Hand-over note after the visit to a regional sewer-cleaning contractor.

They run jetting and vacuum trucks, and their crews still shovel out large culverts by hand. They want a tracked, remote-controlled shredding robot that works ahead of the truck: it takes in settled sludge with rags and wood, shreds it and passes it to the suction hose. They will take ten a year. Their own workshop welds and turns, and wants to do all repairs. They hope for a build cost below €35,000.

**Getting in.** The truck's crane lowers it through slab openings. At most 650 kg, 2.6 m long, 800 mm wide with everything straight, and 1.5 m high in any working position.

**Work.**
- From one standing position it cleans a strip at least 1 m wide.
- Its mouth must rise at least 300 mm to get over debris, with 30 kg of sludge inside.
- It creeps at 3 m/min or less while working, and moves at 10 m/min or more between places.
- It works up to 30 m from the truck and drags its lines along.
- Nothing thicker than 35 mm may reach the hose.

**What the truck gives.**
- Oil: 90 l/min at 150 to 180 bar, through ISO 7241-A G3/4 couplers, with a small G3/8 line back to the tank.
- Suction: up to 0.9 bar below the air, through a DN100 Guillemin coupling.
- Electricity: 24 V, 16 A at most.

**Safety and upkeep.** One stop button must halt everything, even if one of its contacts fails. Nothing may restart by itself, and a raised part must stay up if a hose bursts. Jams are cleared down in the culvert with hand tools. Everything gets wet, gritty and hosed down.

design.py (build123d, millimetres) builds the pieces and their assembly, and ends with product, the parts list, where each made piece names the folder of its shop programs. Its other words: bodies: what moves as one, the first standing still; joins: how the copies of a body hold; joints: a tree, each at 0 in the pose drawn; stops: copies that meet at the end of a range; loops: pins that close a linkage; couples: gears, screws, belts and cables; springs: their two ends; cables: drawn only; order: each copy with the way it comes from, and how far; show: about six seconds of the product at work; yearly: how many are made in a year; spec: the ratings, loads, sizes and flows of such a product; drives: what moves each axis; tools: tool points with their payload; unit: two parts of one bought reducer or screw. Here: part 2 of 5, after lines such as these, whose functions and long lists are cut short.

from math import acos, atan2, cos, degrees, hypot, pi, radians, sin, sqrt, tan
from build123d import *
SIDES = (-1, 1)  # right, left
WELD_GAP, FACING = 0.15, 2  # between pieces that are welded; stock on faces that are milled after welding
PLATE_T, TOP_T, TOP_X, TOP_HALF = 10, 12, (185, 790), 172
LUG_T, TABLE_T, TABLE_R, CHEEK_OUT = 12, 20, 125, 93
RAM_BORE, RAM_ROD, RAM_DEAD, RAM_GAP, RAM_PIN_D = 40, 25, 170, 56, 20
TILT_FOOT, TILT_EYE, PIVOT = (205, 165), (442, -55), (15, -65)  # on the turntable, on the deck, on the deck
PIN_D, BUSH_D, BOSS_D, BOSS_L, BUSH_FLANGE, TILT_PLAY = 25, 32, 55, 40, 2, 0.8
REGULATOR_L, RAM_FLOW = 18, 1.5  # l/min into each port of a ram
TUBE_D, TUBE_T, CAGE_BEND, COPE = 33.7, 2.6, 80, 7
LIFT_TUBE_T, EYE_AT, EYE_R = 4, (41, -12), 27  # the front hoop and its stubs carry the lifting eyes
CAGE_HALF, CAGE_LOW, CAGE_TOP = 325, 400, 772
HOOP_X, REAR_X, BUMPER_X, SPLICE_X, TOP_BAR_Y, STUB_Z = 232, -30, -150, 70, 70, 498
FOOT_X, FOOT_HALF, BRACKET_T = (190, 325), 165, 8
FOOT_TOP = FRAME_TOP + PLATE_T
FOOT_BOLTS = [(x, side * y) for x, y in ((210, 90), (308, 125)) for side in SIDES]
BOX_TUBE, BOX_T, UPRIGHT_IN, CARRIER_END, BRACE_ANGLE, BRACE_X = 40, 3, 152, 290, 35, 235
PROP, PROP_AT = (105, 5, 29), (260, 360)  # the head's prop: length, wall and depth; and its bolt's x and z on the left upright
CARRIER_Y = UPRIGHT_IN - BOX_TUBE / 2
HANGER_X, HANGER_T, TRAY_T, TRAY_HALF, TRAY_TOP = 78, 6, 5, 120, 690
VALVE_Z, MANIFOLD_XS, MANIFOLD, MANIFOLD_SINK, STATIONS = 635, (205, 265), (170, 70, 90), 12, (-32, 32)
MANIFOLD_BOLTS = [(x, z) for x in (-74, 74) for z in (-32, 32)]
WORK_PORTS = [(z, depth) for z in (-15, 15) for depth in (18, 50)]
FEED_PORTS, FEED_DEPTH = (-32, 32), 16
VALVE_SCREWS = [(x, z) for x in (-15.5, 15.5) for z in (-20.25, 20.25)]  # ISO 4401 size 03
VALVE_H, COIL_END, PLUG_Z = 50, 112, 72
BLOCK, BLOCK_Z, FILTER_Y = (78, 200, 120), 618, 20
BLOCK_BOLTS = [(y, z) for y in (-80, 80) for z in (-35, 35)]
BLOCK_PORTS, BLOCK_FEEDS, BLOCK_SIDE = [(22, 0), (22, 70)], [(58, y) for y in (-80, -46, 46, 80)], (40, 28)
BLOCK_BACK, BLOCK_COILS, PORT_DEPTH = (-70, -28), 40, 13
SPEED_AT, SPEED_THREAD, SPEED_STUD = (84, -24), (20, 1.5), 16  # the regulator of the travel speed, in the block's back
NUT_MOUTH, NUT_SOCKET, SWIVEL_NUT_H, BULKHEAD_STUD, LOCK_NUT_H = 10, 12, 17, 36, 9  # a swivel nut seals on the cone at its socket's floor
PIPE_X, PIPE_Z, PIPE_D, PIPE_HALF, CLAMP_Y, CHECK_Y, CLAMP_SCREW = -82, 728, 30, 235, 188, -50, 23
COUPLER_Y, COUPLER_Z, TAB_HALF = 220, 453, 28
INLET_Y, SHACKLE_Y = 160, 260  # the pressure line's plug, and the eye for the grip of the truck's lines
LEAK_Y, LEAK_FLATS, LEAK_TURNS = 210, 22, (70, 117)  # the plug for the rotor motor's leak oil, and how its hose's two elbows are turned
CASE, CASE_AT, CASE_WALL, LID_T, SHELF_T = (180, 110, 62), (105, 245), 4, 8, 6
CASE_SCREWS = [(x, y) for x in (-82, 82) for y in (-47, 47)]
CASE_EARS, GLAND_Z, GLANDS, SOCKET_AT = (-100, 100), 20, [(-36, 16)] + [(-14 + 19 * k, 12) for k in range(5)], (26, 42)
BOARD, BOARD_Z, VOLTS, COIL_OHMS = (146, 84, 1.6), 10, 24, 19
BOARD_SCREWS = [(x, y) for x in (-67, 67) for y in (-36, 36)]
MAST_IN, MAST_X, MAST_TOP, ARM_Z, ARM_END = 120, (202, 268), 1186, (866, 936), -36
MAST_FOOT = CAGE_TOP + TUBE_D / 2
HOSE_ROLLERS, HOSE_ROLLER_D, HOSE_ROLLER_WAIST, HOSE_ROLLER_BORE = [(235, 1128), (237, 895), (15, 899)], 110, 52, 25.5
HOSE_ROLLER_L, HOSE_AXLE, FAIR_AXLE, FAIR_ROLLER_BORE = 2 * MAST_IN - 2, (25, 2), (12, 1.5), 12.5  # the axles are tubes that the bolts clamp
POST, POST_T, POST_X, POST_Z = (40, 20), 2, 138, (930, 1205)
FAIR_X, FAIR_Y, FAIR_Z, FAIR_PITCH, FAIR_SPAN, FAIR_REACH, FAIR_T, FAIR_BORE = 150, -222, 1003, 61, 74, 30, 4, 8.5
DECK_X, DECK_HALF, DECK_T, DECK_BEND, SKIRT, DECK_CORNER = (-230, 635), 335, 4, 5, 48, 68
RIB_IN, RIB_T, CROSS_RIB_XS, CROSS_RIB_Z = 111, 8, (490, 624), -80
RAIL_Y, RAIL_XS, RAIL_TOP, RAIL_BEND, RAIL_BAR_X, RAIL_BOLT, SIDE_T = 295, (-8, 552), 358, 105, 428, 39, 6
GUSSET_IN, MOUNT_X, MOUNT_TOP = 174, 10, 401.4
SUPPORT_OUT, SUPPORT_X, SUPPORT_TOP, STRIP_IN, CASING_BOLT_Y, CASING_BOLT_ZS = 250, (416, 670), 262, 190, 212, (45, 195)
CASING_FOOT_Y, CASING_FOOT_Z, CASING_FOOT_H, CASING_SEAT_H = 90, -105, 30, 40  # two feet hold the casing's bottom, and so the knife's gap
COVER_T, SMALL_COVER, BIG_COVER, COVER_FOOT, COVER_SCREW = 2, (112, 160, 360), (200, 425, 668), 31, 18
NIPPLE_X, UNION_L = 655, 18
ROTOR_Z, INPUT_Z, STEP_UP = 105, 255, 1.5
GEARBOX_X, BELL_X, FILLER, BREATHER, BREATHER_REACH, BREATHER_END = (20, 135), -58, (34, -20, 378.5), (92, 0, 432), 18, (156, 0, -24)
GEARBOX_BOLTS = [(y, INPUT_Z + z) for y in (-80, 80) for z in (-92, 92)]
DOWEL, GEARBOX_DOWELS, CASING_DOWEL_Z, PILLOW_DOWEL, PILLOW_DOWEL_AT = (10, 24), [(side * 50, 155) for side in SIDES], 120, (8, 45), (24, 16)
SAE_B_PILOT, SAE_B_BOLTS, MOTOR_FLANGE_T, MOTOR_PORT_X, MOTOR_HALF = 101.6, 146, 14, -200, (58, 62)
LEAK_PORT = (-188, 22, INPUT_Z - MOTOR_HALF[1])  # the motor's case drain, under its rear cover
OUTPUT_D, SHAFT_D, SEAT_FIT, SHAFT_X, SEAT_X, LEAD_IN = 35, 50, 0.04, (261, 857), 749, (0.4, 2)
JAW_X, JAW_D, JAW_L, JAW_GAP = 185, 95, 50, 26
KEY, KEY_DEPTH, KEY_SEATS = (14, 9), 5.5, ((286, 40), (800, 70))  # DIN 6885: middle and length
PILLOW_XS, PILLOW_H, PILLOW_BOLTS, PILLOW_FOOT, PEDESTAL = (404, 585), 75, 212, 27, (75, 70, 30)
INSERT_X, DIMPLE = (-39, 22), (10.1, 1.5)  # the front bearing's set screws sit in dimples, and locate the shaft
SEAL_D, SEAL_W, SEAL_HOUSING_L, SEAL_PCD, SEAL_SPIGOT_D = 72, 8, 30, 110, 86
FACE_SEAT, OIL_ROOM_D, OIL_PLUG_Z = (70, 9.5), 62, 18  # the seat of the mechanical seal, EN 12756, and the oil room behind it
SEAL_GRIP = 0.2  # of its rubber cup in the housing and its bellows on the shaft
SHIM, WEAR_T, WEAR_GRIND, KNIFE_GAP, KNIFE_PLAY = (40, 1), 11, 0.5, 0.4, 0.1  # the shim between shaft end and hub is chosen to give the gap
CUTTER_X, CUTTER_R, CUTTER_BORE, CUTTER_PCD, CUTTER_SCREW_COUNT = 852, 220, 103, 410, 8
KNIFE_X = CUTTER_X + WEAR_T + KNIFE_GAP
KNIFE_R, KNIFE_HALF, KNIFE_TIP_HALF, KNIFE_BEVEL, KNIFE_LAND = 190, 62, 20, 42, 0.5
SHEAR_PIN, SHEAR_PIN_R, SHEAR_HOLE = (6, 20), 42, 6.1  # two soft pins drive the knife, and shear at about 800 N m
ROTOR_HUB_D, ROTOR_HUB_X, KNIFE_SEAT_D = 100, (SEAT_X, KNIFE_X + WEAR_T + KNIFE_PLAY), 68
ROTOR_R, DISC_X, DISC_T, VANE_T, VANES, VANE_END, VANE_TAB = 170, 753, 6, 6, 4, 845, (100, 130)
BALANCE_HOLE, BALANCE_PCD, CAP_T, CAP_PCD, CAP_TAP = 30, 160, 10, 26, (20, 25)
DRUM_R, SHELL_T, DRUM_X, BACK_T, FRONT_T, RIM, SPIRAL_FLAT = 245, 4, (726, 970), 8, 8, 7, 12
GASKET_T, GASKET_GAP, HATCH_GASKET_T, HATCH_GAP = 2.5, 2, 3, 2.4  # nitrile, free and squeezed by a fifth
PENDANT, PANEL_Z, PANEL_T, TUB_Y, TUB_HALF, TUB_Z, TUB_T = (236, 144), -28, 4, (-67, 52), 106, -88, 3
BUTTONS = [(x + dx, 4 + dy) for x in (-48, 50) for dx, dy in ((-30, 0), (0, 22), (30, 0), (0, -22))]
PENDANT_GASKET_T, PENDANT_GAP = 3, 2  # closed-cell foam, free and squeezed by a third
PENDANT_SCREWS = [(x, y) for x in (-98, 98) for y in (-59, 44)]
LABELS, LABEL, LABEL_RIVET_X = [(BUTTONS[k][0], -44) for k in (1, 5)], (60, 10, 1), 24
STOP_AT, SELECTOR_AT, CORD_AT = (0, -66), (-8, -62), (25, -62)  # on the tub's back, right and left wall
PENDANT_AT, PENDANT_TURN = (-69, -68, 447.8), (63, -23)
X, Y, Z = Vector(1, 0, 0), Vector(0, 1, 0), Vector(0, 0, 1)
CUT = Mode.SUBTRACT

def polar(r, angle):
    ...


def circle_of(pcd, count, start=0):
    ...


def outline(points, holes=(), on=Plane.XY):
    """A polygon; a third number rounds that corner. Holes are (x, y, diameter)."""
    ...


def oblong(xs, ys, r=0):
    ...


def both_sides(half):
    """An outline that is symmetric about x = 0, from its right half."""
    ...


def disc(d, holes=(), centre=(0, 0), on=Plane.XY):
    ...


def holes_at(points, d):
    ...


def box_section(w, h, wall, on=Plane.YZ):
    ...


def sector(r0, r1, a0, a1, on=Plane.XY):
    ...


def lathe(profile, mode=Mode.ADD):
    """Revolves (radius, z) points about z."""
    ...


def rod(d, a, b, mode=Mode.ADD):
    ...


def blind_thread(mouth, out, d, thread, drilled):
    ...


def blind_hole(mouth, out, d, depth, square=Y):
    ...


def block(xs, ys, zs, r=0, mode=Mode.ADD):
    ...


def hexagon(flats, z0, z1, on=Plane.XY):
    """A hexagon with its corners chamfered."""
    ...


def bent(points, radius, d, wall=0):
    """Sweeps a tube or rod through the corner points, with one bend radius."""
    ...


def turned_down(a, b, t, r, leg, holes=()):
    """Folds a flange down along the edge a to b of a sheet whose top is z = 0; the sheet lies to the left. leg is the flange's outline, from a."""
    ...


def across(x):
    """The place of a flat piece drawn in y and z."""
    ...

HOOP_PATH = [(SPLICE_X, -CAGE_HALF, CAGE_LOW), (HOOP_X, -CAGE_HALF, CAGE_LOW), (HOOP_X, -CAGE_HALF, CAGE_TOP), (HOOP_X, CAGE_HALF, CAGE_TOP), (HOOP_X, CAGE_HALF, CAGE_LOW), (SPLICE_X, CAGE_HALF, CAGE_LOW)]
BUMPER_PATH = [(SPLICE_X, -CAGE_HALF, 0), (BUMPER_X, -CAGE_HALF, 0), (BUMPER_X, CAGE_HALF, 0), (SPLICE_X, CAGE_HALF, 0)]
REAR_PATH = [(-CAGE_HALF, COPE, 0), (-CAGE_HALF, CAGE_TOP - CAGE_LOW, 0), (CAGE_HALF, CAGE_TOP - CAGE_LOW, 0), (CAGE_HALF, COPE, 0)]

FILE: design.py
COPE_D, STUB_SPAN = TUBE_D + 2 * WELD_GAP, CAGE_HALF - UPRIGHT_IN - BRACKET_T


def cope(x, y=0):
    """Notches a tube's end to fit a round tube that stands at x, y."""
    rod(COPE_D, (x, y, -BOX_TUBE), (x, y, BOX_TUBE), CUT)


def make_front_hoop():
    with BuildPart() as part:
        bent(HOOP_PATH, CAGE_BEND, TUBE_D, LIFT_TUBE_T)
    return part.part


def make_bumper():
    with BuildPart() as part:
        bent(BUMPER_PATH, CAGE_BEND, TUBE_D, TUBE_T)
    return part.part


def make_rear_hoop():
    with BuildPart() as part:
        bent(REAR_PATH, CAGE_BEND, TUBE_D, TUBE_T)
        for side in SIDES:
            cope(side * CAGE_HALF)
    return part.part


def coped_tube(span, far_end=True, wall=TUBE_T):
    extrude(disc(TUBE_D, [(0, 0, TUBE_D - 2 * wall)], on=Plane.YZ.offset(COPE)), span - COPE * (1 + far_end))
    for x in (0, span)[:1 + far_end]:
        cope(x)


def make_top_bar():
    with BuildPart() as part:
        coped_tube(HOOP_X - REAR_X)
    return part.part


def make_cage_stub():
    with BuildPart() as part:
        coped_tube(STUB_SPAN, far_end=False, wall=LIFT_TUBE_T)
    return part.part


def make_cage_foot():
    with BuildPart() as part:
        extrude(outline(oblong(FOOT_X, (-FOOT_HALF, FOOT_HALF), 6), holes_at(FOOT_BOLTS, 13.5)), PLATE_T)
    return part.part


def make_cage_upright():
    with BuildPart() as part:
        extrude(outline([(205, FOOT_TOP), (320, FOOT_TOP), (320, 310, 40), (280, 512, 10), (205, 522, 10)], [(*PROP_AT, 10)]), BRACKET_T)
    return part.part


def make_head_prop():
    """Box section with one side sawn off. Hung over the tilt ram's extended rod, between barrel and eye, it carries the raised head"""
    length, wall, depth = PROP
    with BuildPart() as part:
        extrude(box_section(BOX_TUBE, BOX_TUBE, wall, Plane.XY), length)
        block((-BOX_TUBE, BOX_TUBE), (depth - BOX_TUBE / 2, BOX_TUBE), (0, length), mode=CUT)
        rod(11, (0, -BOX_TUBE, length / 2), (0, 0, length / 2), CUT)
    return part.part


def make_carrier():
    with BuildPart() as part:
        extrude(box_section(BOX_TUBE, BOX_TUBE, BOX_T, Plane.YZ.offset(COPE)), CARRIER_END - BUMPER_X - COPE)
        cope(0)
    return part.part


BRACE_L = (CAGE_LOW - BOX_TUBE / 2 - FOOT_TOP) / sin(radians(BRACE_ANGLE))


def make_cage_brace():
    lean = BOX_TUBE / tan(radians(BRACE_ANGLE))
    with BuildPart() as part:
        extrude(box_section(BOX_TUBE, BOX_TUBE, BOX_T, Plane.YZ.offset(-lean)), BRACE_L + 2 * lean)
        extrude(outline([(lean, -BOX_TUBE), (BRACE_L + lean, -BOX_TUBE), (BRACE_L - lean, BOX_TUBE), (-lean, BOX_TUBE)]), BOX_TUBE, both=True, mode=Mode.INTERSECT)
    return part.part


def make_cage_gusset():
    with BuildPart() as part:
        extrude(outline([(0, 0), (0, -115), (-10, -115), (-72, -8), (-72, 0)]), SIDE_T)
    return part.part


def make_lifting_eye():
    """Drawn from the hoop's axis; it is welded round half the tube."""
    x, z = EYE_AT
    with BuildPart() as part:
        points = [(0, z - EYE_R + 8), (x - 15, z - EYE_R), (x + EYE_R, z - EYE_R, EYE_R - 1), (x + EYE_R, z + EYE_R - 4, EYE_R - 3), (12, EYE_R - 2, 20), (0, EYE_R - 2)]
        extrude(outline(points, [(x, z, 32), (0, 0, TUBE_D + 0.1)]), PLATE_T)
    return part.part


def make_valve_hanger():
    with BuildPart() as part:
        holes = [*((y, BLOCK_Z + z, 11) for y, z in BLOCK_BOLTS), *((side * TOP_BAR_Y, CAGE_TOP, TUBE_D + 0.1) for side in SIDES)]
        extrude(outline(both_sides([(TRAY_HALF + 6, BLOCK_Z - 62, 10), (TRAY_HALF + 6, TRAY_TOP + 15, 15), (TOP_BAR_Y + 28, CAGE_TOP - 2, 5), (TOP_BAR_Y - 26, CAGE_TOP - 2, 3), (TOP_BAR_Y - 40, CAGE_TOP - 40, 10)]), holes), HANGER_T)
    return part.part


def make_valve_tray():
    x0, x1, bend = HANGER_X + HANGER_T, 200, 2 * TRAY_T
    edge, low, high = TRAY_HALF - bend, VALVE_Z - TRAY_TOP - 48, -bend - 3
    with BuildPart() as part:
        block((x0, x1), (-edge, edge), (-TRAY_T, 0))
        for side, middle in zip(SIDES, MANIFOLD_XS):
            start, u = (x0, lambda x: x - x0) if side < 0 else (x1, lambda x: x1 - x)
            end = middle + MANIFOLD[0] / 2
            leg = [(u(x0), -bend), (u(x0), low), (u(end), low, 6), (u(end), high, 3), (u(x1), high), (u(x1), -bend)]
            holes = [(u(middle + x), VALVE_Z - TRAY_TOP + z, 9) for x, z in MANIFOLD_BOLTS]
            turned_down((start, side * edge, 0), (x0 + x1 - start, side * edge, 0), TRAY_T, TRAY_T, leg, holes)
    return part.part


PAD_X = REAR_X - TUBE_D / 2 - BRACKET_T


def make_clamp_pad():
    with BuildPart() as part:
        extrude(outline(oblong((-17, 17), (-38, CAGE_TOP + 8 - PIPE_Z), 4), [(0, side * CLAMP_SCREW, 6) for side in SIDES]), BRACKET_T)
    return part.part


def bulkhead_tab(y, holes=()):
    """Reaches from a leg of the rear hoop to a coupler y from the middle."""
    reach = CAGE_HALF - TUBE_D / 2 - y
    extrude(outline([(reach, -TAB_HALF), (reach, TAB_HALF), (-TAB_HALF, TAB_HALF, 26), (-TAB_HALF, -TAB_HALF, 26)], [(0, 0, 27), *holes]), PLATE_T)


def make_coupler_tab():
    with BuildPart() as part:
        bulkhead_tab(COUPLER_Y)
    return part.part


def make_inlet_tab():
    with BuildPart() as part:
        bulkhead_tab(INLET_Y, [(LEAK_Y - INLET_Y, 0, 17), (SHACKLE_Y - INLET_Y, 0, 18)])
    return part.part


SHELF_Z = CAGE_LOW + BOX_TUBE / 2


def make_shelf():
    x, y = CASE_AT
    with BuildPart() as part:
        extrude(outline(oblong((x - 115, x + 115), (CARRIER_Y - 12, y + CASE[1] / 2), 8)[:1] + [(x + 90, CARRIER_Y - 12, 8), (x + 90, y - 60, 8), (x + 115, y - 35, 8)]
                        + oblong((x - 115, x + 115), (0, y + CASE[1] / 2), 8)[2:], [(x + ear, y, 6) for ear in CASE_EARS]), SHELF_T)
    return part.part


# ======== Mast

def make_mast_beam():
    with BuildPart() as part:
        extrude(box_section(BOX_TUBE, BOX_TUBE, BOX_T), MAST_IN, both=True)
    return part.part


def make_mast_cheek():
    (x0, x1), shoulder, tab = MAST_X, 834, BOX_TUBE / 2 + 2
    with BuildPart() as part:
        points = [(HOOP_X - tab, MAST_FOOT), (HOOP_X + tab, MAST_FOOT), (HOOP_X + tab, shoulder), (x1, shoulder), (x1, MAST_TOP, 14), (x0, MAST_TOP, 14), (x0, ARM_Z[1]),
                  (ARM_END, ARM_Z[1], 14), (ARM_END, ARM_Z[0], 14), (x0, ARM_Z[0]), (x0, shoulder), (HOOP_X - tab, shoulder)]
        extrude(outline(points, holes_at(HOSE_ROLLERS, 21)), BRACKET_T)
    return part.part


def make_mast_web():
    with BuildPart() as part:
        extrude(outline(oblong((POST_X, MAST_X[0]), (ARM_Z[1], 1148))), BRACKET_T)
    return part.part


def make_mast_post():
    with BuildPart() as part:
        extrude(box_section(*POST, POST_T, Plane.XY), POST_Z[1] - POST_Z[0])
    return part.part


def make_hose_roller():
    r, half, bore = HOSE_ROLLER_D / 2, HOSE_ROLLER_L / 2, HOSE_ROLLER_BORE / 2
    side = [(HOSE_ROLLER_WAIST / 2, 14), (r, half - 10), (r, half - 3), (r - 2, half), (bore, half)]
    with BuildPart() as part:
        lathe([*side, *((x, -z) for x, z in reversed(side))])
    return part.part


def make_fairlead_plate():
    inner, half = -FAIR_Y - MAST_IN - BRACKET_T - POST[1], FAIR_PITCH + 13
    with BuildPart() as part:
        extrude(outline([(inner, -half), (inner, half), (-half, half, 12), (-half, -half, 12)]), BRACKET_T)
        block((-38, 38), (-38, 38), (0, BRACKET_T), 25, CUT)
    return part.part


def make_fairlead_yoke():
    half, t, top = FAIR_SPAN / 2, FAIR_T, FAIR_REACH + 12
    with BuildPart() as part:
        section = [(half, top), (half, 0, 2 * t), (-half, 0, 2 * t), (-half, top), (t - half, top), (t - half, t, t), (half - t, t, t), (half - t, top)]
        extrude(outline(section, on=Plane.XZ), 12, both=True)
        extrude(outline([(-12, -1), (12, -1), (12, top, 11), (-12, top, 11)], [(0, FAIR_REACH, FAIR_BORE)], Plane.YZ), half, both=True, mode=Mode.INTERSECT)
    return part.part


FAIR_AXLE_L = FAIR_SPAN - 2 * FAIR_T


def make_fairlead_roller():
    half, bore = FAIR_AXLE_L / 2 - 1, FAIR_ROLLER_BORE / 2
    with BuildPart() as part:
        lathe([(bore, -half), (16, -half), (17, 1 - half), (17, half - 1), (16, half), (bore, half)])
    return part.part


FAIRLEAD = [across(FAIR_X + BRACKET_T) * Pos(FAIR_Y, FAIR_Z) * Rot(0, 0, turn) * Pos(0, side * FAIR_PITCH) for turn in (180, 90) for side in SIDES]


# ======== Hydraulic parts, bought

THIN_HOSE, THICK_HOSE = 15, 30
G38, G34, G1 = (16.66, 1.337), (26.44, 1.814), (33.25, 2.309)  # ISO 228 pipe threads: diameter, pitch


def make_manifold():
    """Lies on z = 0, the tray's face, with its work ports toward +x and its feed ports toward -y."""
    length, depth, height = MANIFOLD
    with BuildPart() as part:
        block((-length / 2, length / 2), (-height / 2, height / 2), (0, depth), 2)
        with Locations(*[(x, y, depth) for x, y in MANIFOLD_BOLTS]):
            CounterBoreHole(4.5, 7.5, MANIFOLD_SINK, depth)
        for x, y in ((s + x, y) for s in STATIONS for x, y in VALVE_SCREWS):
            rod(5, (x, y, depth - 12), (x, y, depth), CUT)
        for y, z in WORK_PORTS:
            rod(G38[0], (length / 2 - PORT_DEPTH, y, z), (length / 2, y, z), CUT)
        for x in FEED_PORTS:
            rod(G38[0], (x, -height / 2, FEED_DEPTH), (x, PORT_DEPTH - height / 2, FEED_DEPTH), CUT)
    return part.part


def make_valve():
    with BuildPart() as part:
        block((-23, 23), (-38, 38), (0, VALVE_H), 2)
        for side in SIDES:
            rod(45, (0, side * 38, 25), (0, side * (COIL_END - 4), 25))
            rod(38, (0, side * 38, 25), (0, side * COIL_END, 25))
            block((-14, 14), (side * PLUG_Z - 14, side * PLUG_Z + 14), (44, 78), 3)  # plug, DIN 43650 A
            rod(14, (0, side * (PLUG_Z - 14), 66), (0, side * (PLUG_Z - 30), 66))
        rod(14, (0, -PLUG_Z - 14, 66), (0, -PLUG_Z - 24, 66))
        with Locations(*[(x, y, VALVE_H) for x, y in VALVE_SCREWS]):
            CounterBoreHole(2.75, 5, 8, VALVE_H)
    return part.part


def make_hose_end(thread, hose):
    """A straight stud with its swivel nut and crimped ferrule."""
    flats = round(thread[0] + 6)
    with BuildPart() as part:
        lathe([(0, -11), (thread[0] / 2, -11), (thread[0] / 2, 0), (hose * 0.4, 0), (hose * 0.4, 28), (hose / 2 + 2.5, 28), (hose / 2 + 2.5, 56), (0, 56)])
        hexagon(flats, 0, 8)
        hexagon(flats, 11, 25)
        rod(hose / 2, (0, 0, -11), (0, 0, 56), CUT)
    return part.part


def make_valve_block():
    length, width, height = BLOCK
    with BuildPart() as part:
        extrude(outline(oblong((-width / 2, width / 2), (-height / 2, height / 2), 5), on=Plane.YZ), length)
        x, z = BLOCK_SIDE
        rod(30, (x, width / 2, z), (x, width / 2 + 2 * BLOCK_COILS, z))
        for y in (width / 2, width / 2 + BLOCK_COILS):  # the rotor valve's two coils
            rod(45, (x, y + 2, z), (x, y + BLOCK_COILS, z))
        rod(G34[0], (x, width / 2 - PORT_DEPTH, -z), (x, width / 2, -z), CUT)
        rod(G34[0], (0, *BLOCK_BACK), (PORT_DEPTH, *BLOCK_BACK), CUT)
        for y, z in BLOCK_BOLTS:
            rod(10, (length - 20, y, z), (length, y, z), CUT)
        for ports, thread in ((BLOCK_PORTS, G34), (BLOCK_FEEDS, G38)):
            for x, y in ports:
                rod(thread[0], (x, y, -height / 2), (x, y, PORT_DEPTH - height / 2), CUT)
        rod(G1[0], (0, FILTER_Y, 0), (18, FILTER_Y, 0), CUT)
        rod(SPEED_THREAD[0], (0, *SPEED_AT), (SPEED_STUD + 2, *SPEED_AT), CUT)
    return part.part


def make_speed_regulator():
    """Its knob sets the oil for the tracks, and a nut under it locks the setting"""
    r = SPEED_THREAD[0] / 2
    with BuildPart() as part:
        lathe([(0, -SPEED_STUD), (r, -SPEED_STUD), (r, 0), (r, 38), (5, 38), (5, 52), (14, 52), (14, 66, 3), (0, 66)])
        hexagon(24, 0, 14)
        hexagon(17, 38, 44)
    return part.part


def make_filter():
    with BuildPart() as part:
        lathe([(0, -16), (G1[0] / 2, -16), (G1[0] / 2, 0), (52, 0), (52, 10), (48, 12), (48, 50, 12), (0, 50)])
        hexagon(30, 50, 58)
    return part.part


def make_return_pipe():
    """A steel line along y with its check valve block and two elbows, which point down."""
    with BuildPart() as part:
        bent([(0, -PIPE_HALF - 28, -60), (0, -PIPE_HALF - 28, 0), (0, PIPE_HALF + 28, 0), (0, PIPE_HALF + 28, -60)], 24, PIPE_D)
        block((-30, 30), (CHECK_Y - 35, CHECK_Y + 35), (-30, 30), 3)
        hexagon(17, 30, 44, Plane((0, CHECK_Y, 0), z_dir=-X))
        for side in SIDES:
            hexagon(41, 35, 62, Plane((0, CHECK_Y, 0), z_dir=Y * side))
            hexagon(41, PIPE_HALF - 26, PIPE_HALF, Plane((0, 0, 0), z_dir=Y * side))
            hexagon(41, 50, 74, Plane((0, side * (PIPE_HALF + 28), 0), z_dir=-Z))
            rod(40, (0, side * (PIPE_HALF + 28), -74), (0, side * (PIPE_HALF + 28), -130))
    return part.part


def make_pipe_clamp():
    """Half of a DIN 3015 clamp."""
    depth = PAD_X - PIPE_X
    with BuildPart() as part:
        block((-15, 15), (-34, 34), (0.4, depth), 8)
        rod(PIPE_D, (-20, 0, 0), (20, 0, 0), CUT)
        for side in SIDES:
            rod(6.6, (0, side * CLAMP_SCREW, 0), (0, side * CLAMP_SCREW, depth), CUT)
    return part.part


def make_coupler():
    with BuildPart() as part:  # ISO 7241-A, G3/4
        lathe([(9, -BULKHEAD_STUD), (G34[0] / 2, -BULKHEAD_STUD), (G34[0] / 2, 0), (15, 0), (15, 72), (20, 72), (20, 105), (21, 105), (21, 135), (25, 137), (25, 176), (23, 178),
               (15, 178), (15, 150), (9, 150)])
        for z0, z1, flats in ((0, 14, 36), (18, 42, 38), (48, 66, 36)):
            hexagon(flats, z0, z1)
        rod(18, (0, 0, 0), (0, 0, 150), CUT)
    return part.part


def make_coupler_plug():
    """The male half, so that the truck's pressure and return lines can't be swapped"""
    with BuildPart() as part:  # ISO 7241-A, G3/4
        lathe([(0, -BULKHEAD_STUD), (G34[0] / 2, -BULKHEAD_STUD), (G34[0] / 2, 0), (15, 0), (15, 52), (13, 54), (13, 58), (14.5, 60), (14.5, 74), (12.5, 76), (0, 76)])
        for z0, z1 in ((0, 14), (18, 44)):
            hexagon(36, z0, z1)
    return part.part


def make_leak_coupler():
    """The male half, too small to be taken for the pressure line's"""
    with BuildPart() as part:  # ISO 7241-A, G3/8
        lathe([(0, -BULKHEAD_STUD), (G38[0] / 2, -BULKHEAD_STUD), (G38[0] / 2, 0), (9.5, 0), (9.5, 33), (8, 34.5), (8, 37), (8.65, 38), (8.65, 48), (7.5, 49), (0, 49)])
        for z0, z1 in ((0, 8), (11, 27)):
            hexagon(LEAK_FLATS, z0, z1)
    return part.part


def make_bulkhead_nut(thread=G34, flats=36):
    with BuildPart() as part:
        hexagon(flats, 0, LOCK_NUT_H)
        rod(thread[0], (0, 0, 0), (0, 0, LOCK_NUT_H), CUT)
    return part.part


def make_adaptor(thread):
    """Screws into a port, and takes a swivel nut."""
    with BuildPart() as part:
        rod(thread[0], (0, 0, -11), (0, 0, NUT_MOUTH + NUT_SOCKET))
        hexagon(round(thread[0] + 6), 0, 8)
        rod(thread[0] * 0.6, (0, 0, -11), (0, 0, NUT_MOUTH + NUT_SOCKET), CUT)
    return part.part


def make_flow_regulator():
    with BuildPart() as part:
        rod(G38[0], (0, 0, -11), (0, 0, REGULATOR_L))
        hexagon(22, 0, 10)
    return part.part


def swivel_nut(thread, on=Plane.XY):
    hexagon(round(thread[0] + 6), 0, SWIVEL_NUT_H, on)
    extrude(disc(thread[0], on=on), NUT_SOCKET, mode=CUT)


def elbow_end(hose):
    """Where the hose leaves an elbow, along its x."""
    return 25 + 1.5 * hose, 0, 12 + hose


def make_hose_elbow(thread, hose):
    """A 90 degree fitting with its swivel nut and crimped ferrule."""
    x, _, z = elbow_end(hose)
    with BuildPart() as part:
        bent([(0, 0, 1), (0, 0, z), (x - 1, 0, z)], 0.8 * hose, 0.75 * hose)
        rod(hose + 5, (x - 10 - hose, 0, z), (x, 0, z))
        swivel_nut(thread)
    return part.part


ELBOW_REACH, ELBOW_TOP, ELBOW_END = 108, 42, -52
BULKHEAD_NUT = BULKHEAD_STUD - NUT_SOCKET - PLATE_T / 2  # a swivel nut's mouth, from the middle of its tab
INLET_RUN, INLET_RISE = HANGER_X - BLOCK[0] + BLOCK_SIDE[0] - REAR_X - BULKHEAD_NUT, INLET_Y - BLOCK[1] / 2 - NUT_MOUTH


def make_motor_elbow():
    with BuildPart() as part:
        bent([(0, 0, 1), (0, 0, ELBOW_TOP), (0, -ELBOW_REACH, ELBOW_TOP), (0, -ELBOW_REACH, -10)], 28, 24)
        rod(35, (0, -ELBOW_REACH, -6), (0, -ELBOW_REACH, ELBOW_END))
        swivel_nut(G34)
    return part.part


def make_inlet_elbow():
    with BuildPart() as part:
        bent([(0, 0, 1), (0, 0, INLET_RISE), (INLET_RUN - 1, 0, INLET_RISE)], 24, 22)
        swivel_nut(G34)
        swivel_nut(G34, Plane((INLET_RUN, 0, INLET_RISE), z_dir=-X))
    return part.part


# ======== Junction box and pendant

def make_junction_box():
    length, width, height = CASE
    with BuildPart() as part:
        block((-length / 2, length / 2), (-width / 2, width / 2), (0, height), 8)
        block((CASE_EARS[0] - 9, CASE_EARS[1] + 9), (-14, 14), (0, 5), 5)
        block((CASE_WALL - length / 2, length / 2 - CASE_WALL), (CASE_WALL - width / 2, width / 2 - CASE_WALL), (CASE_WALL, height), 5, CUT)
        for points, post, top, thread, depth in ((CASE_SCREWS, 12, height, 4, 12), (BOARD_SCREWS, 7, BOARD_Z, 3, 7)):
            for x, y in points:
                rod(post, (x, y, CASE_WALL), (x, y, top))
                rod(thread, (x, y, top - depth), (x, y, top), CUT)
        for x in CASE_EARS:
            rod(6.6, (x, 0, 0), (x, 0, 5), CUT)
        for x, d in GLANDS:
            rod(d, (x, -width / 2, GLAND_Z), (x, CASE_WALL - width / 2, GLAND_Z), CUT)
        rod(16, (-length / 2, *SOCKET_AT), (CASE_WALL - length / 2, *SOCKET_AT), CUT)
    return part.part


def make_supply_socket():
    with BuildPart() as part:
        lathe([(0, -12), (8, -12), (8, 0), (11, 0), (11, 20), (8, 20), (8, 8), (0, 8)])
        hexagon(22, 0, 5)
        for x, y in circle_of(8, 3):
            rod(2, (x, y, 8), (x, y, 17))
    return part.part


def make_junction_lid():
    length, width, _ = CASE
    with BuildPart() as part:
        extrude(outline(oblong((-length / 2, length / 2), (-width / 2, width / 2), 8), holes_at(CASE_SCREWS, 4.5)), LID_T)
        block((14 - length / 2, length / 2 - 14), (CASE_WALL - width / 2, width / 2 - CASE_WALL), (0, LID_T - 3), 5, CUT)
    return part.part


def make_relay_board():
    length, width, t = BOARD
    with BuildPart() as part:
        extrude(outline(oblong((-length / 2, length / 2), (-width / 2, width / 2)), holes_at(BOARD_SCREWS, 3.2)), t)
    return part.part


STRAP_Y, STRAP_SLOT, RIM_T = (-52, 2), (109, 45), 5
LABEL_RIVETS = [(x + side * LABEL_RIVET_X, y) for x, y in LABELS for side in SIDES]


def make_pendant_top():
    (x, y), floor = (size / 2 for size in PENDANT), PANEL_Z - PANEL_T
    with BuildPart() as part:
        block((-x, x), (-y, y), (floor, 0), 10)
        block((RIM_T - x, x - RIM_T), (RIM_T - y, y - RIM_T), (PANEL_Z, 0), 5, CUT)
        fillet(part.edges().group_by(Axis.Z)[-1], 2)
        for u, v, d in [*holes_at(BUTTONS, 22.4), *holes_at(PENDANT_SCREWS, 4), *holes_at(LABEL_RIVETS, 3.1)]:
            rod(d, (u, v, floor), (u, v, PANEL_Z), CUT)
        for side in SIDES:
            block((side * (x - RIM_T), side * STRAP_SLOT[0]), (STRAP_Y[0] - 1, STRAP_SLOT[1]), (floor, PANEL_Z), mode=CUT)
            rod(10, (-80, side * 41, PANEL_Z - 0.5), (-80, side * 41, PANEL_Z), CUT)  # knock-outs for lamps
        block((-16, 16), (y - 19, y - 1), (PANEL_Z, PANEL_Z / 2), 4)  # boss on the rim
    return part.part


def make_label_plate():
    length, width, t = LABEL
    with BuildPart() as part:
        extrude(outline(oblong((-length / 2, length / 2), (-width / 2, width / 2), 2), [(side * LABEL_RIVET_X, 0, 3.1) for side in SIDES]), t)
    return part.part


def make_pendant_tub():
    top = PANEL_Z - PANEL_T
    with BuildPart() as part:
        block((-TUB_HALF, TUB_HALF), TUB_Y, (TUB_Z, top - PENDANT_GAP), 8)
        block((TUB_T - TUB_HALF, TUB_HALF - TUB_T), (TUB_Y[0] + TUB_T, TUB_Y[1] - TUB_T), (TUB_Z + TUB_T, top), 5, CUT)
        for x, y in PENDANT_SCREWS:
            rod(12, (x, y, TUB_Z + TUB_T), (x, y, top))
            rod(2.8, (x, y, top - 15), (x, y, top), CUT)
        rod(22.4, (STOP_AT[0], TUB_Y[1] - TUB_T, STOP_AT[1]), (STOP_AT[0], TUB_Y[1], STOP_AT[1]), CUT)
        rod(22.4, (TUB_HALF - TUB_T, *SELECTOR_AT), (TUB_HALF, *SELECTOR_AT), CUT)
        rod(16.3, (-TUB_HALF, *CORD_AT), (TUB_T - TUB_HALF, *CORD_AT), CUT)
    return part.part

def make_pendant_gasket():
    rim = lambda out, r: oblong((-TUB_HALF - out, TUB_HALF + out), (TUB_Y[0] - out, TUB_Y[1] + out), r)
    with BuildPart() as part:
        extrude(outline(rim(2.5, 10), holes_at(PENDANT_SCREWS, 12.4)), PENDANT_GASKET_T)
        extrude(outline(rim(-TUB_T - 2, 3)), PENDANT_GASKET_T, mode=CUT)
    return part.part


def make_switch(head):
    """A 22 mm panel switch with this head; the panel's face is z = 0."""
    with BuildPart() as part:
        lathe([(0, -17), (9, -17), (9, -13), (11, -13), (11, 0), *head])
    return part.part


BUTTON_HEAD = [(13.3, 0), (13.3, 7), (12, 10), (9.5, 10), (9.5, 8), (8, 8), (7, 11), (0, 11.5)]
STOP_HEAD = [(14, 0), (14, 12), (9, 12), (9, 22), (19, 22), (19, 28), (12, 32), (0, 33)]


def make_selector():
    with BuildPart() as part:
        add(make_switch([(14, 0), (14, 6), (11, 8), (0, 8)]))
        block((-3.5, 3.5), (-12, 12), (8, 18), 3)
    return part.part


def make_panel_nut(d):
    with BuildPart() as part:
        hexagon(d + 4, 0, 5)
        rod(d, (0, 0, 0), (0, 0, 5), CUT)
    return part.part


def make_legend_plate():
    with BuildPart() as part:
        extrude(outline(oblong((-14, 14), (-14, 25), 1), [(0, 0, 22.4)]), 1)
    return part.part


def make_strap():
    """The neck strap: an eye round the pendant's rim, and a bight that hangs down."""
    edge, floor, t = -PENDANT[0] / 2, PANEL_Z - PANEL_T, 1.5
    hang = Plane((edge, -PENDANT[1] / 2 - 2, -1), X, (0, *polar(1, 180 - PENDANT_TURN[0])))
    with BuildPart() as part:
        extrude(outline(oblong((edge - t, edge + RIM_T + t), (floor - t, t)), on=Plane.XZ.offset(-STRAP_Y[1])), STRAP_Y[1] - STRAP_Y[0])
        extrude(outline(oblong((edge, edge + RIM_T), (floor, 0)), on=Plane.XZ.offset(-STRAP_Y[1])), STRAP_Y[1] - STRAP_Y[0], mode=CUT)
        block((edge - t, edge), (hang.origin.Y - 3, STRAP_Y[0] + 5), (floor, t))
        bight = [(-1, -1), (30, -1), (24, -30), (52, -52), (20, -120), (-28, -165), (-48, -156), (-34, -100), (-26, -28), (-6, -20)]
        extrude(outline(bight, on=hang), t)
        extrude(outline([(6, -38), (13, -41), (-16, -118)], on=hang), t, mode=CUT)
    return part.part


# ======== Deck

def make_deck():
    (x0, x1), bend = DECK_X, DECK_T + DECK_BEND
    x0, half, tongue = x0 + bend, DECK_HALF - bend, SUPPORT_X[1] + BRACKET_T
    corners = [(x1, half), (x0 + DECK_CORNER, half), (x0, half - DECK_CORNER), (x0, DECK_CORNER - half), (x0 + DECK_CORNER, -half), (x1, -half)]
    closed = lambda u, way: [(u, -bend - 1), (u + way * 3.3, -bend - 3), (u + way * 3.3, -SKIRT)]  # a skirt's end meets the next, for the corner weld
    holes = [*holes_at(RAIL_BOLTS, 11), *holes_at(COVER_SCREWS, 9)]
    with BuildPart() as part:
        extrude(outline([*corners, (x1, -SUPPORT_OUT), (tongue, -SUPPORT_OUT), (tongue, SUPPORT_OUT), (x1, SUPPORT_OUT)], holes), -DECK_T)
        for k, (a, b) in enumerate(zip(corners, corners[1:])):
            a, b = Vector(a), Vector(b)
            relief = (b - a).normalized() * 1.5
            a, b = a + relief * (k > 0), b - relief * (k < 4)
            length, eye = (b - a).length, []
            leg = [(0, -bend), *closed(0, -1), *closed(length, 1)[::-1], (length, -bend)]
            if k in (0, 4):  # the side skirts end in a lashing eye
                u = (lambda x: x) if k == 0 else (lambda x: length - x)
                leg = [(u(0), -bend), (u(0), -74, 22), (u(50), -74, 100), (u(330), -SKIRT), *closed(u(length), 1 if k == 0 else -1)[::-1], (u(length), -bend)]
                eye = [(u(25), -49, 28)]
            if k == 0:  # a notch for the key of the ram's pin
                eye.append((x1 - TILT_EYE[0], TILT_EYE[1], 36))
            turned_down(a, b, DECK_T, DECK_BEND, leg, eye)
    return part.part


RAIL_BOLTS = [(x + end * RAIL_BOLT, side * RAIL_Y) for side in SIDES for x in RAIL_XS for end in SIDES]


def cover_screws(cover):
    r, x0, x1 = cover
    return [(x, side * (r + COVER_SCREW)) for side in SIDES for x in (x0 + 22, x1 - 90)]


COVER_SCREWS = cover_screws(SMALL_COVER) + cover_screws(BIG_COVER)


def make_deck_rib():
    with BuildPart() as part:  # its front drops to a skid under the drum
        arch = [(670, -217, 15), (650, -150, 30), (650, CROSS_RIB_Z, 30)]  # spans the track at full slew, with the idler at the end of its take-up
        points = [(-170, -DECK_T), (705, -DECK_T), (705, -165, 15), (945, -165, 8), (945, -217, 8), *arch, (120, -110), (-60, -110, 40), (-170, -40)]
        extrude(outline(points, [(*PIVOT, BOSS_D - 0.6), (*TILT_EYE, 36)]), RIB_T)
    return part.part


def make_cross_rib():
    with BuildPart() as part:
        extrude(outline(oblong((-RIB_IN, RIB_IN), (CROSS_RIB_Z, -DECK_T))), RIB_T)
    return part.part


def make_outrigger():
    """Carries the casing's supports and the skirt from a rib"""
    root, tip = RIB_IN + RIB_T, DECK_HALF - DECK_T - DECK_BEND
    with BuildPart() as part:
        extrude(outline([(root, CROSS_RIB_Z), (tip, -26, 8), (tip, -DECK_T), (root, -DECK_T)]), RIB_T)
    return part.part


def make_ram_lug():
    x, z = TILT_EYE
    with BuildPart() as part:
        extrude(outline([(x - 70, -DECK_T), (x - 28, z - 28, 25), (CROSS_RIB_XS[0], z - 25), (CROSS_RIB_XS[0], -DECK_T)], [(x, z, RAM_PIN_D)]), LUG_T)
    return part.part


def make_gusset():
    with BuildPart() as part:
        extrude(outline([(-162, 0), (136, 0), (134, 76, 20), (43, 363, 12), (-69, 363, 12), (-162, 73, 20)]), SIDE_T)
    return part.part


def make_gearbox_mount():
    holes = [*holes_at(GEARBOX_BOLTS, 13.5), *holes_at(GEARBOX_DOWELS, DOWEL[0])]
    with BuildPart() as part:
        extrude(outline(both_sides([(GUSSET_IN, 135), (GUSSET_IN, 340), (112, 345, 15), (80, MOUNT_TOP - 12, 10), (62, MOUNT_TOP, 4), (62, INPUT_Z - 62, 55)]), holes), PLATE_T)
    return part.part


def make_support():
    x0, x1 = SUPPORT_X
    with BuildPart() as part:
        extrude(outline([(x0, 0), (x1, 0), (x1, SUPPORT_TOP), (606, SUPPORT_TOP), (578, 208), (x0 + 2, 46, 12)], [(x0 + 27, 38, 9)]), SIDE_T)
    return part.part


STRIP_W = SUPPORT_OUT - STRIP_IN


def make_support_strip(t=BRACKET_T):
    """Its front is faced square to the shaft after welding."""
    y = CASING_BOLT_Y - STRIP_IN - STRIP_W / 2
    with BuildPart() as part:
        extrude(outline(oblong((-STRIP_W / 2, STRIP_W / 2), (0, SUPPORT_TOP)), [*((y, z, 13.5) for z in CASING_BOLT_ZS), (y, CASING_DOWEL_Z, DOWEL[0])]), t)
    return part.part


def make_casing_seat(t=PLATE_T):
    """Stands between the ribs, and is faced in one plane with the support strips"""
    with BuildPart() as part:
        extrude(outline(oblong((-RIB_IN, RIB_IN), (-CASING_SEAT_H / 2, CASING_SEAT_H / 2)), [(side * CASING_FOOT_Y, 0, 13.5) for side in SIDES]), t)
    return part.part


def make_support_cap():
    with BuildPart() as part:
        extrude(outline([(0, 0), (-64, 0), (-64, 30), (0, STRIP_W - SIDE_T)], [(-33, 22, 12)]), SIDE_T)
    return part.part


def make_pedestal():
    width, length, height = PEDESTAL
    with BuildPart() as part:
        extrude(outline(oblong((-width / 2, width / 2), (-length / 2, length / 2)), [(0, 0, 16), (*PILLOW_DOWEL_AT, PILLOW_DOWEL[0])]), height)
    return part.part


RAIL_PATH = [(RAIL_XS[0], 0, SIDE_T), (RAIL_XS[0], 0, RAIL_TOP), (RAIL_XS[1], 0, RAIL_TOP), (RAIL_XS[1], 0, SIDE_T)]


def make_rail():
    with BuildPart() as part:
        bent(RAIL_PATH, RAIL_BEND, TUBE_D, TUBE_T)
    return part.part


def make_rail_bar():
    with BuildPart() as part:
        coped_tube(2 * RAIL_Y)
    return part.part


def make_rail_foot():
    with BuildPart() as part:
        extrude(outline(oblong((-57, 57), (-22, 22), 10), [(0, 0, 8), *((end * RAIL_BOLT, 0, 11) for end in SIDES)]), SIDE_T)
    return part.part


def arch(r, on=Plane.XY):
    """A round-topped outline on the deck, about the rotor's axis."""
    with BuildSketch(on) as sketch:
        with BuildLine():
            Polyline((r, ROTOR_Z), (r, 0), (-r, 0), (-r, ROTOR_Z))
            CenterArc((0, ROTOR_Z), r, 0, 180)
        make_face()
    return sketch.sketch


def make_cover(cover):
    (r, x0, x1), t = cover, COVER_T
    end = Plane.YZ.offset(x0)
    with BuildPart() as part:
        extrude(arch(r, end), x1 - x0)
        extrude(arch(r - t, end), x1 - x0, mode=CUT)
        block((x0, x1), (-r, r), (0, 2 * t), mode=CUT)
        for side in SIDES:
            with BuildSketch(end):
                with Locations((side * (r + t), 2 * t)):
                    Circle(2 * t)
                    Circle(t, mode=CUT)
                add(outline(oblong((side * (r - t), side * (r + t)), (0, 2 * t))), mode=Mode.INTERSECT)
                add(outline(oblong((side * (r + t), side * (r + COVER_FOOT)), (0, t))))
            extrude(amount=x1 - x0)
        for x, y in cover_screws(cover):
            rod(9, (x, y, 0), (x, y, t), CUT)
        if cover == BIG_COVER:
            rod(6.5, (NIPPLE_X, 0, ROTOR_Z), (NIPPLE_X, 0, ROTOR_Z + r), CUT)
    return part.part


def make_grease_union():
    """The nut of the nipple on the cover; a line leads from it to the front bearing"""
    with BuildPart() as part:
        hexagon(10, 0, 10)
        rod(8, (0, 0, 10), (0, 0, UNION_L))
        rod(6, (0, 0, 0), (0, 0, 8), CUT)
    return part.part


def make_cover_end():
    with BuildPart() as part:
        extrude(arch(BIG_COVER[0]), COVER_T)
        extrude(arch(SMALL_COVER[0] - 4), COVER_T, mode=CUT)
        extrude(outline(both_sides([(150, 0), (150, 62), (100, 95)])), COVER_T, mode=CUT)
    return part.part


# ======== Rotor drive

GEAR_R = (INPUT_Z - ROTOR_Z) / (1 + STEP_UP)  # of the output pinion
SAE_BOLTS = [side * SAE_B_BOLTS / 2 for side in SIDES]


def lobes(margin, x):
    """The outline round both gears."""
    big, small = GEAR_R * STEP_UP + margin, GEAR_R + margin
    slope = 90 - degrees(acos((big - small) / (INPUT_Z - ROTOR_Z)))
    (a, b), (c, d) = polar(big, -slope), polar(small, -slope)
    with BuildSketch(Plane.YZ.offset(x)) as sketch:
        with BuildLine():
            ThreePointArc((a, INPUT_Z + b), (0, INPUT_Z + big), (-a, INPUT_Z + b))
            ThreePointArc((c, ROTOR_Z + d), (0, ROTOR_Z - small), (-c, ROTOR_Z + d))
            for side in SIDES:
                Line((side * a, INPUT_Z + b), (side * c, ROTOR_Z + d))
        make_face()
    return sketch.sketch


def sae_flange(x):
    return outline([(-100, 0, 16), (0, -76, 58), (100, 0, 16), (0, 76, 58)], on=Plane((x, 0, INPUT_Z), Y, X))


def make_gearbox_case():
    x0, x1 = GEARBOX_X
    with BuildPart() as part:
        extrude(lobes(12, x0), x1 - x0)
        fillet(part.edges().group_by(Axis.X)[-1], 8)
        for x in (x0 + 22, x0 + 58, x0 + 84):  # ribs and the joint flange
            extrude(lobes(17, x), 6)
        for angle in (-75, 0, 75):  # lengthwise ribs
            extrude(outline(oblong((-3, 3), (0, GEAR_R * STEP_UP + 17)), on=Plane((x0 + 22, 0, INPUT_Z), (0, *polar(1, angle)), X)), 68)
        for y, z in GEARBOX_BOLTS:
            rod(30, (x0, y, z), (x1 + 12, y, z))
            extrude(outline(oblong((-45, 0), (-11, 11)), on=Plane((x0, y, z), (0, y, z - INPUT_Z), X)), x1 - x0 - 8)
            rod(12, (x0, y, z), (x0 + 28, y, z), CUT)
        for y, z in GEARBOX_DOWELS:
            rod(DOWEL[0], (x0, y, z), (x0 + DOWEL[1] - PLATE_T, y, z), CUT)
        rod(120, (BELL_X, 0, INPUT_Z), (x0, 0, INPUT_Z))
        extrude(sae_flange(BELL_X), 18)
        rod(80, (x1, 0, ROTOR_Z), (x1 + 14, 0, ROTOR_Z))
        rod(22, (*FILLER[:2], INPUT_Z), FILLER)
        rod(14, (*BREATHER[:2], INPUT_Z), Vector(BREATHER) + Z * 9)
        rod(13, BREATHER, Vector(BREATHER) + X * BREATHER_REACH)
        rod(26, (x1 - 18, -85, 225), (x1 - 18, -112, 225))  # oil plug
        extrude(outline(circle_of(12, 6), on=Plane((x1 - 18, -112, 225), X, Y)), 6, mode=CUT)
        extrude(lobes(4, x0 + 25), 65, mode=CUT)
        rod(SAE_B_PILOT + 0.05, (BELL_X, 0, INPUT_Z), (BELL_X + 11, 0, INPUT_Z), CUT)
        rod(50.06, (BELL_X, 0, INPUT_Z), (x1 - 10, 0, INPUT_Z), CUT)
        rod(45.06, (x0 + 10, 0, ROTOR_Z), (x1 + 14, 0, ROTOR_Z), CUT)
        for y in SAE_BOLTS:
            rod(12, (BELL_X, y, INPUT_Z), (BELL_X + 18, y, INPUT_Z), CUT)
    return part.part


GEAR_X = (GEARBOX_X[0] + 25.05, GEARBOX_X[0] + 89.95)


def gear_blank(r):
    x0, x1 = GEAR_X
    rod(64, (x0, 0, 0), (x1, 0, 0))
    rod(2 * r - 0.5, (x0 + 18, 0, 0), (x1 - 18, 0, 0))


def make_gearbox_input():
    with BuildPart() as part:
        gear_blank(GEAR_R * STEP_UP)
        rod(50, (BELL_X + 13, 0, 0), (GEARBOX_X[1] - 11, 0, 0))
        rod(22.25, (BELL_X, 0, 0), (BELL_X + 48, 0, 0), CUT)
        block((BELL_X, BELL_X + 48), (-3.2, 3.2), (0, 14.2), mode=CUT)
    return part.part


OUTPUT_KEY = (JAW_X + JAW_L / 2, 40)


def make_gearbox_output():
    with BuildPart() as part:
        gear_blank(GEAR_R)
        rod(45, (GEARBOX_X[0] + 11, 0, 0), (JAW_X, 0, 0))
        rod(OUTPUT_D, (JAW_X, 0, 0), (JAW_X + JAW_L, 0, 0))
        with BuildSketch(Plane.XY.offset(OUTPUT_D / 2 - 5)):
            with Locations((OUTPUT_KEY[0], 0)):
                SlotOverall(OUTPUT_KEY[1], 10)
        extrude(amount=8, mode=CUT)
    return part.part


def make_rotor_motor():
    (y, z), face = MOTOR_HALF, BELL_X - MOTOR_FLANGE_T
    with BuildPart() as part:
        extrude(sae_flange(face), MOTOR_FLANGE_T)
        rod(SAE_B_PILOT, (BELL_X, 0, INPUT_Z), (BELL_X + 9, 0, INPUT_Z))
        rod(100, (-110, 0, INPUT_Z), (face, 0, INPUT_Z))
        for x0, x1, less in ((-226, -110, 1), (-226, -170, 0), (-168, -136, 0), (-134, -110, 0)):  # rear cover, gear housing, front cover
            extrude(outline(oblong((less - y, y - less), (INPUT_Z - z + less, INPUT_Z + z - less), 16), on=Plane.YZ.offset(x0)), x1 - x0)
        for u, v in oblong((-40, 40), (-44, 44)):
            hexagon(19, 0, 9, Plane((-226, u, INPUT_Z + v), z_dir=-X))
        for u in SAE_BOLTS:
            rod(14, (face, u, INPUT_Z), (BELL_X, u, INPUT_Z), CUT)
        rod(30.06, (-190, 0, INPUT_Z), (BELL_X + 9, 0, INPUT_Z), CUT)
        rod(52, (-168, 0, INPUT_Z), (-136, 0, INPUT_Z), CUT)
        rod(G34[0], (MOTOR_PORT_X, 0, INPUT_Z + z - 14), (MOTOR_PORT_X, 0, INPUT_Z + z), CUT)
        rod(G34[0], (MOTOR_PORT_X, y - 14, INPUT_Z), (MOTOR_PORT_X, y, INPUT_Z), CUT)
        rod(G38[0], LEAK_PORT, Vector(LEAK_PORT) + Z * PORT_DEPTH, CUT)
    return part.part


def make_motor_shaft():
    with BuildPart() as part:
        rod(30, (-189, 0, 0), (BELL_X + 9, 0, 0))
        rod(51.8, (-167.95, 0, 0), (-136.05, 0, 0))
        rod(22.22, (BELL_X, 0, 0), (BELL_X + 45, 0, 0))  # SAE B, 7/8 inch with its key
        block((BELL_X + 16, BELL_X + 42), (-3.18, 3.18), (0, 14))
    return part.part


def make_jaw_hub(bore, key):
    """Its claws point to +z, and its keyway to +x."""
    with BuildPart() as part:
        extrude(disc(JAW_D, [(0, 0, bore + 0.02)]), JAW_L)
        for k in range(4):
            extrude(sector(27, JAW_D / 2, 90 * k + 10, 90 * k + 35, Plane.XY.offset(JAW_L)), JAW_GAP - 2)
        block((0, bore / 2 + key[1] * 0.42), (-key[0] / 2, key[0] / 2), (0, JAW_L), mode=CUT)
        rod(8, (0, 0, JAW_L / 2), (JAW_D / 2, 0, JAW_L / 2), CUT)
    return part.part


def make_spider():
    with BuildPart() as part:
        extrude(disc(53, [(0, 0, 40)]), JAW_GAP)
        for k in range(8):
            extrude(sector(25, JAW_D / 2 - 1, 45 * k - 10, 45 * k + 10), JAW_GAP)
    return part.part


CAP_SCREWS, INSERT_SCREW_X, INSERT_SCREW_ANGLES = circle_of(CAP_PCD, 3, 60), -30, (-60, 60)
DIMPLE_X, DIMPLE_SINK = PILLOW_XS[1] + INSERT_SCREW_X, DIMPLE[1] + 0.3 * (DIMPLE[0] - 8)  # the rim of a screw's tip bears on the drill's cone


def shaft_ends():
    """The ground profiles: the rear end's lead-in, and the hub's seat with its own."""
    (z0, z1), (drop, run), r, seat = SHAFT_X, LEAD_IN, SHAFT_D / 2, (SHAFT_D - SEAT_FIT) / 2
    return [(r - drop, z0), (r, z0 + run)], [(seat, SEAT_X), (seat, z1 - run), (r - drop, z1)]


def make_rotor_shaft():
    """Its axis is z, and its keyways face +x."""
    (z0, z1), (rear, front), r = SHAFT_X, shaft_ends(), SHAFT_D / 2
    with BuildPart() as part:
        lathe([(0, z0), *rear, (r, SEAT_X), *front, (0, z1)])
        for z, length in KEY_SEATS:
            with BuildSketch(Plane((r - KEY_DEPTH, 0, z), Z, X)):
                SlotOverall(length, KEY[0])
            extrude(amount=KEY[1], mode=CUT)
        for angle in INSERT_SCREW_ANGLES:
            blind_hole((*polar(r, angle), DIMPLE_X), Vector(polar(1, angle)), *DIMPLE, square=Z)
        for x, y in CAP_SCREWS:
            blind_thread((x, y, z1), Z, 8, *CAP_TAP)
    return part.part


PILLOW_NIPPLE, PILLOW_DOWELS = (0, 0, 86), [(side * PILLOW_DOWEL_AT[0], side * (PILLOW_BOLTS / 2 + PILLOW_DOWEL_AT[1])) for side in SIDES]


def make_pillow_block():
    """UCP 310; its origin is on the shaft's axis, which runs along x."""
    with BuildPart() as part:
        block((-37.5, 37.5), (-137.5, 137.5), (-PILLOW_H, PILLOW_FOOT - PILLOW_H), 18)
        extrude(outline(both_sides([(88, PILLOW_FOOT - PILLOW_H), (68, 0)]), on=Plane.YZ), 16, both=True)
        rod(146, (-19, 0, 0), (19, 0, 0))
        rod(10, (0, 0, 70), PILLOW_NIPPLE)
        rod(68.06, (-40, 0, 0), (40, 0, 0), CUT)
        rod(90, (-8, 0, 0), (8, 0, 0), CUT)
        for x, y, d in [*((0, side * PILLOW_BOLTS / 2, 20) for side in SIDES), *holes_at(PILLOW_DOWELS, PILLOW_DOWEL[0])]:
            rod(d, (x, y, -PILLOW_H), (x, y, 0), CUT)
    return part.part


INSERT_SCREW_WAYS = [Vector(0, *polar(1, 90 + angle)) for angle in INSERT_SCREW_ANGLES]


def make_bearing_insert():
    x0, x1 = INSERT_X
    with BuildPart() as part:
        rod(68, (x0, 0, 0), (x1, 0, 0))
        rod(89.9, (-7.95, 0, 0), (7.95, 0, 0))
        rod(SHAFT_D + 0.02, (x0, 0, 0), (x1, 0, 0), CUT)
        for way in INSERT_SCREW_WAYS:
            rod(10, X * INSERT_SCREW_X, X * INSERT_SCREW_X + way * 40, CUT)
    return part.part


SEAL_SCREWS, SEAL_HOUSING_R = circle_of(SEAL_PCD, 4, 45), 64
SEAL_FACE = SEAL_HOUSING_L + GASKET_GAP + BACK_T - 1  # from the housing's back
SEAL_HEAD_L = ROTOR_HUB_X[0] - DRUM_X[0] + 1
OIL_PLUG, OIL_PLUG_L = (10, 1), 8


def make_seal_housing():
    """From its back: the lip seal, the oil room with its filler, and the seat of the mechanical seal."""
    r, lip, room, seat, spigot, floor = SEAL_HOUSING_R, SEAL_D / 2, OIL_ROOM_D / 2, FACE_SEAT[0] / 2, SEAL_SPIGOT_D / 2, SEAL_FACE - FACE_SEAT[1]
    with BuildPart() as part:
        lathe([(lip + 1, 0), (r - 1, 0), (r, 1), (r, SEAL_HOUSING_L), (spigot, SEAL_HOUSING_L), (spigot, SEAL_FACE - 1), (spigot - 1, SEAL_FACE), (seat + 0.7, SEAL_FACE), (seat, SEAL_FACE - 2),
               (seat, floor), (room, floor), (room, SEAL_W + 1), (lip, SEAL_W + 1), (lip, 1)])
        for x, y in SEAL_SCREWS:
            rod(9, (x, y, 0), (x, y, SEAL_HOUSING_L), CUT)
        rod(OIL_PLUG[0] - OIL_PLUG[1], (0, 0, OIL_PLUG_Z), (0, r, OIL_PLUG_Z), CUT)
        rod(OIL_PLUG[0], (0, r - OIL_PLUG_L - 4, OIL_PLUG_Z), (0, r, OIL_PLUG_Z), CUT)
    return part.part


def make_seal_seat():
    with BuildPart() as part:
        extrude(disc(FACE_SEAT[0] + SEAL_GRIP, [(0, 0, SHAFT_D + 3)]), FACE_SEAT[1])
    return part.part


def make_seal_head():
    """Its face ring, and the bellows and spring that the rotor's hub holds against the seat."""
    bore = (SHAFT_D - SEAL_GRIP) / 2
    with BuildPart() as part:
        lathe([(bore + 2, 0.03), (31, 0.03), (31, 3), (36, 3), (36, 9), (33, 10), (33, SEAL_HEAD_L - 4), (35, SEAL_HEAD_L - 3), (35, SEAL_HEAD_L), (bore + 2, SEAL_HEAD_L),
               (bore, SEAL_HEAD_L - 2), (bore, 12), (bore + 2, 10)])
    return part.part


def make_seal_gasket():
    with BuildPart() as part:
        extrude(disc(2 * SEAL_HOUSING_R, [(0, 0, SEAL_SPIGOT_D + 0.5), *holes_at(SEAL_SCREWS, 8.5)]), GASKET_T)
    return part.part


# ======== Rotor and cutter

HUB_L, KNIFE_SEAT_Z = ROTOR_HUB_X[1] - ROTOR_HUB_X[0], KNIFE_X - ROTOR_HUB_X[0]
HUB_KEYWAY, HUB_FLOOR = SHAFT_D / 2 + 3.8, SHAFT_X[1] + SHIM[1] - SEAT_X
SHEAR_PINS, SHEAR_DEPTH = [(0, side * SHEAR_PIN_R) for side in SIDES], SHEAR_PIN[1] - WEAR_T + 0.5


def make_rotor_hub():
    """The cap clamps the floor of its bore to the shaft's end. The knife turns on its spigot once the pins have sheared."""
    r, bore, neck, seat = ROTOR_HUB_D / 2 - 0.5, SHAFT_D / 2, SHIM[0] / 2, KNIFE_SEAT_D / 2 - 0.1
    with BuildPart() as part:
        lathe([(bore + 0.5, 0), (r - 1, 0), (r, 1), (r, KNIFE_SEAT_Z), (seat, KNIFE_SEAT_Z), (seat, HUB_L - 0.5), (seat - 0.5, HUB_L), (neck, HUB_L), (neck, HUB_FLOOR), (bore, HUB_FLOOR), (bore, 0.5)])
        block((0, HUB_KEYWAY), (-KEY[0] / 2, KEY[0] / 2), (0, HUB_L), mode=CUT)
        for x, y in SHEAR_PINS:
            blind_hole((x, y, KNIFE_SEAT_Z), Z, SHEAR_HOLE, SHEAR_DEPTH)
    return part.part


def make_rotor_disc():
    """Slots place the vanes; its holes even out the pressure on its two sides."""
    (r0, r1), half = VANE_TAB, VANE_T / 2 + WELD_GAP
    with BuildPart() as part:
        extrude(disc(2 * ROTOR_R, [(0, 0, ROTOR_HUB_D - 0.8), *holes_at(circle_of(BALANCE_PCD, VANES), BALANCE_HOLE)]), DISC_T)
        for k in range(VANES):
            extrude(outline(oblong((r0 - WELD_GAP, r1 + WELD_GAP), (-half, half)), on=Plane.XY.rotated((0, 0, 45 + 360 * k / VANES))), DISC_T, mode=CUT)
    return part.part


def make_rotor_vane():
    """Drawn in x, along the shaft, and y, outward."""
    x0, hub, tip, (r0, r1) = DISC_X + DISC_T, ROTOR_HUB_D / 2 - 0.4, ROTOR_R - 1, VANE_TAB
    with BuildPart() as part:
        extrude(outline([(x0, hub), (VANE_END, hub), (VANE_END, tip, 20), (x0, tip), (x0, r1), (DISC_X, r1), (DISC_X, r0), (x0, r0)]), VANE_T)
    return part.part


def make_rotor_cap():
    with BuildPart() as part:
        extrude(disc(ROTOR_HUB_D, holes_at(CAP_SCREWS, 9)), CAP_T)
    return part.part


KNIFE_EDGES = [(Vector(u * KNIFE_HALF, 0), Vector(u * KNIFE_TIP_HALF, v * KNIFE_R))[::u * v] for u in SIDES for v in SIDES]  # the metal lies to the left


def knife_blank(stock=0):
    with BuildPart() as part:
        points = both_sides([(KNIFE_TIP_HALF, -KNIFE_R), (KNIFE_HALF, 0), (KNIFE_TIP_HALF, KNIFE_R)])
        extrude(outline(points, [(0, 0, KNIFE_SEAT_D), *holes_at(SHEAR_PINS, SHEAR_HOLE)], Plane.XY.offset(-stock)), WEAR_T + 2 * stock)
    return part.part


def make_knife():
    """Two arms, each with an edge for either way of turning; z = 0 faces the cutter ring."""
    bevel = [(0, KNIFE_LAND), (0, WEAR_T), ((WEAR_T - KNIFE_LAND) / tan(radians(KNIFE_BEVEL)), WEAR_T)]
    with BuildPart() as part:
        add(knife_blank())
        for a, b in KNIFE_EDGES:
            extrude(outline(bevel, on=Plane(a, Z.cross(b - a), b - a)), 2 * KNIFE_R, both=True, mode=CUT)
    return part.part


CUTTER_SCREWS, CUTTER_SINK = circle_of(CUTTER_PCD, CUTTER_SCREW_COUNT), 0.5
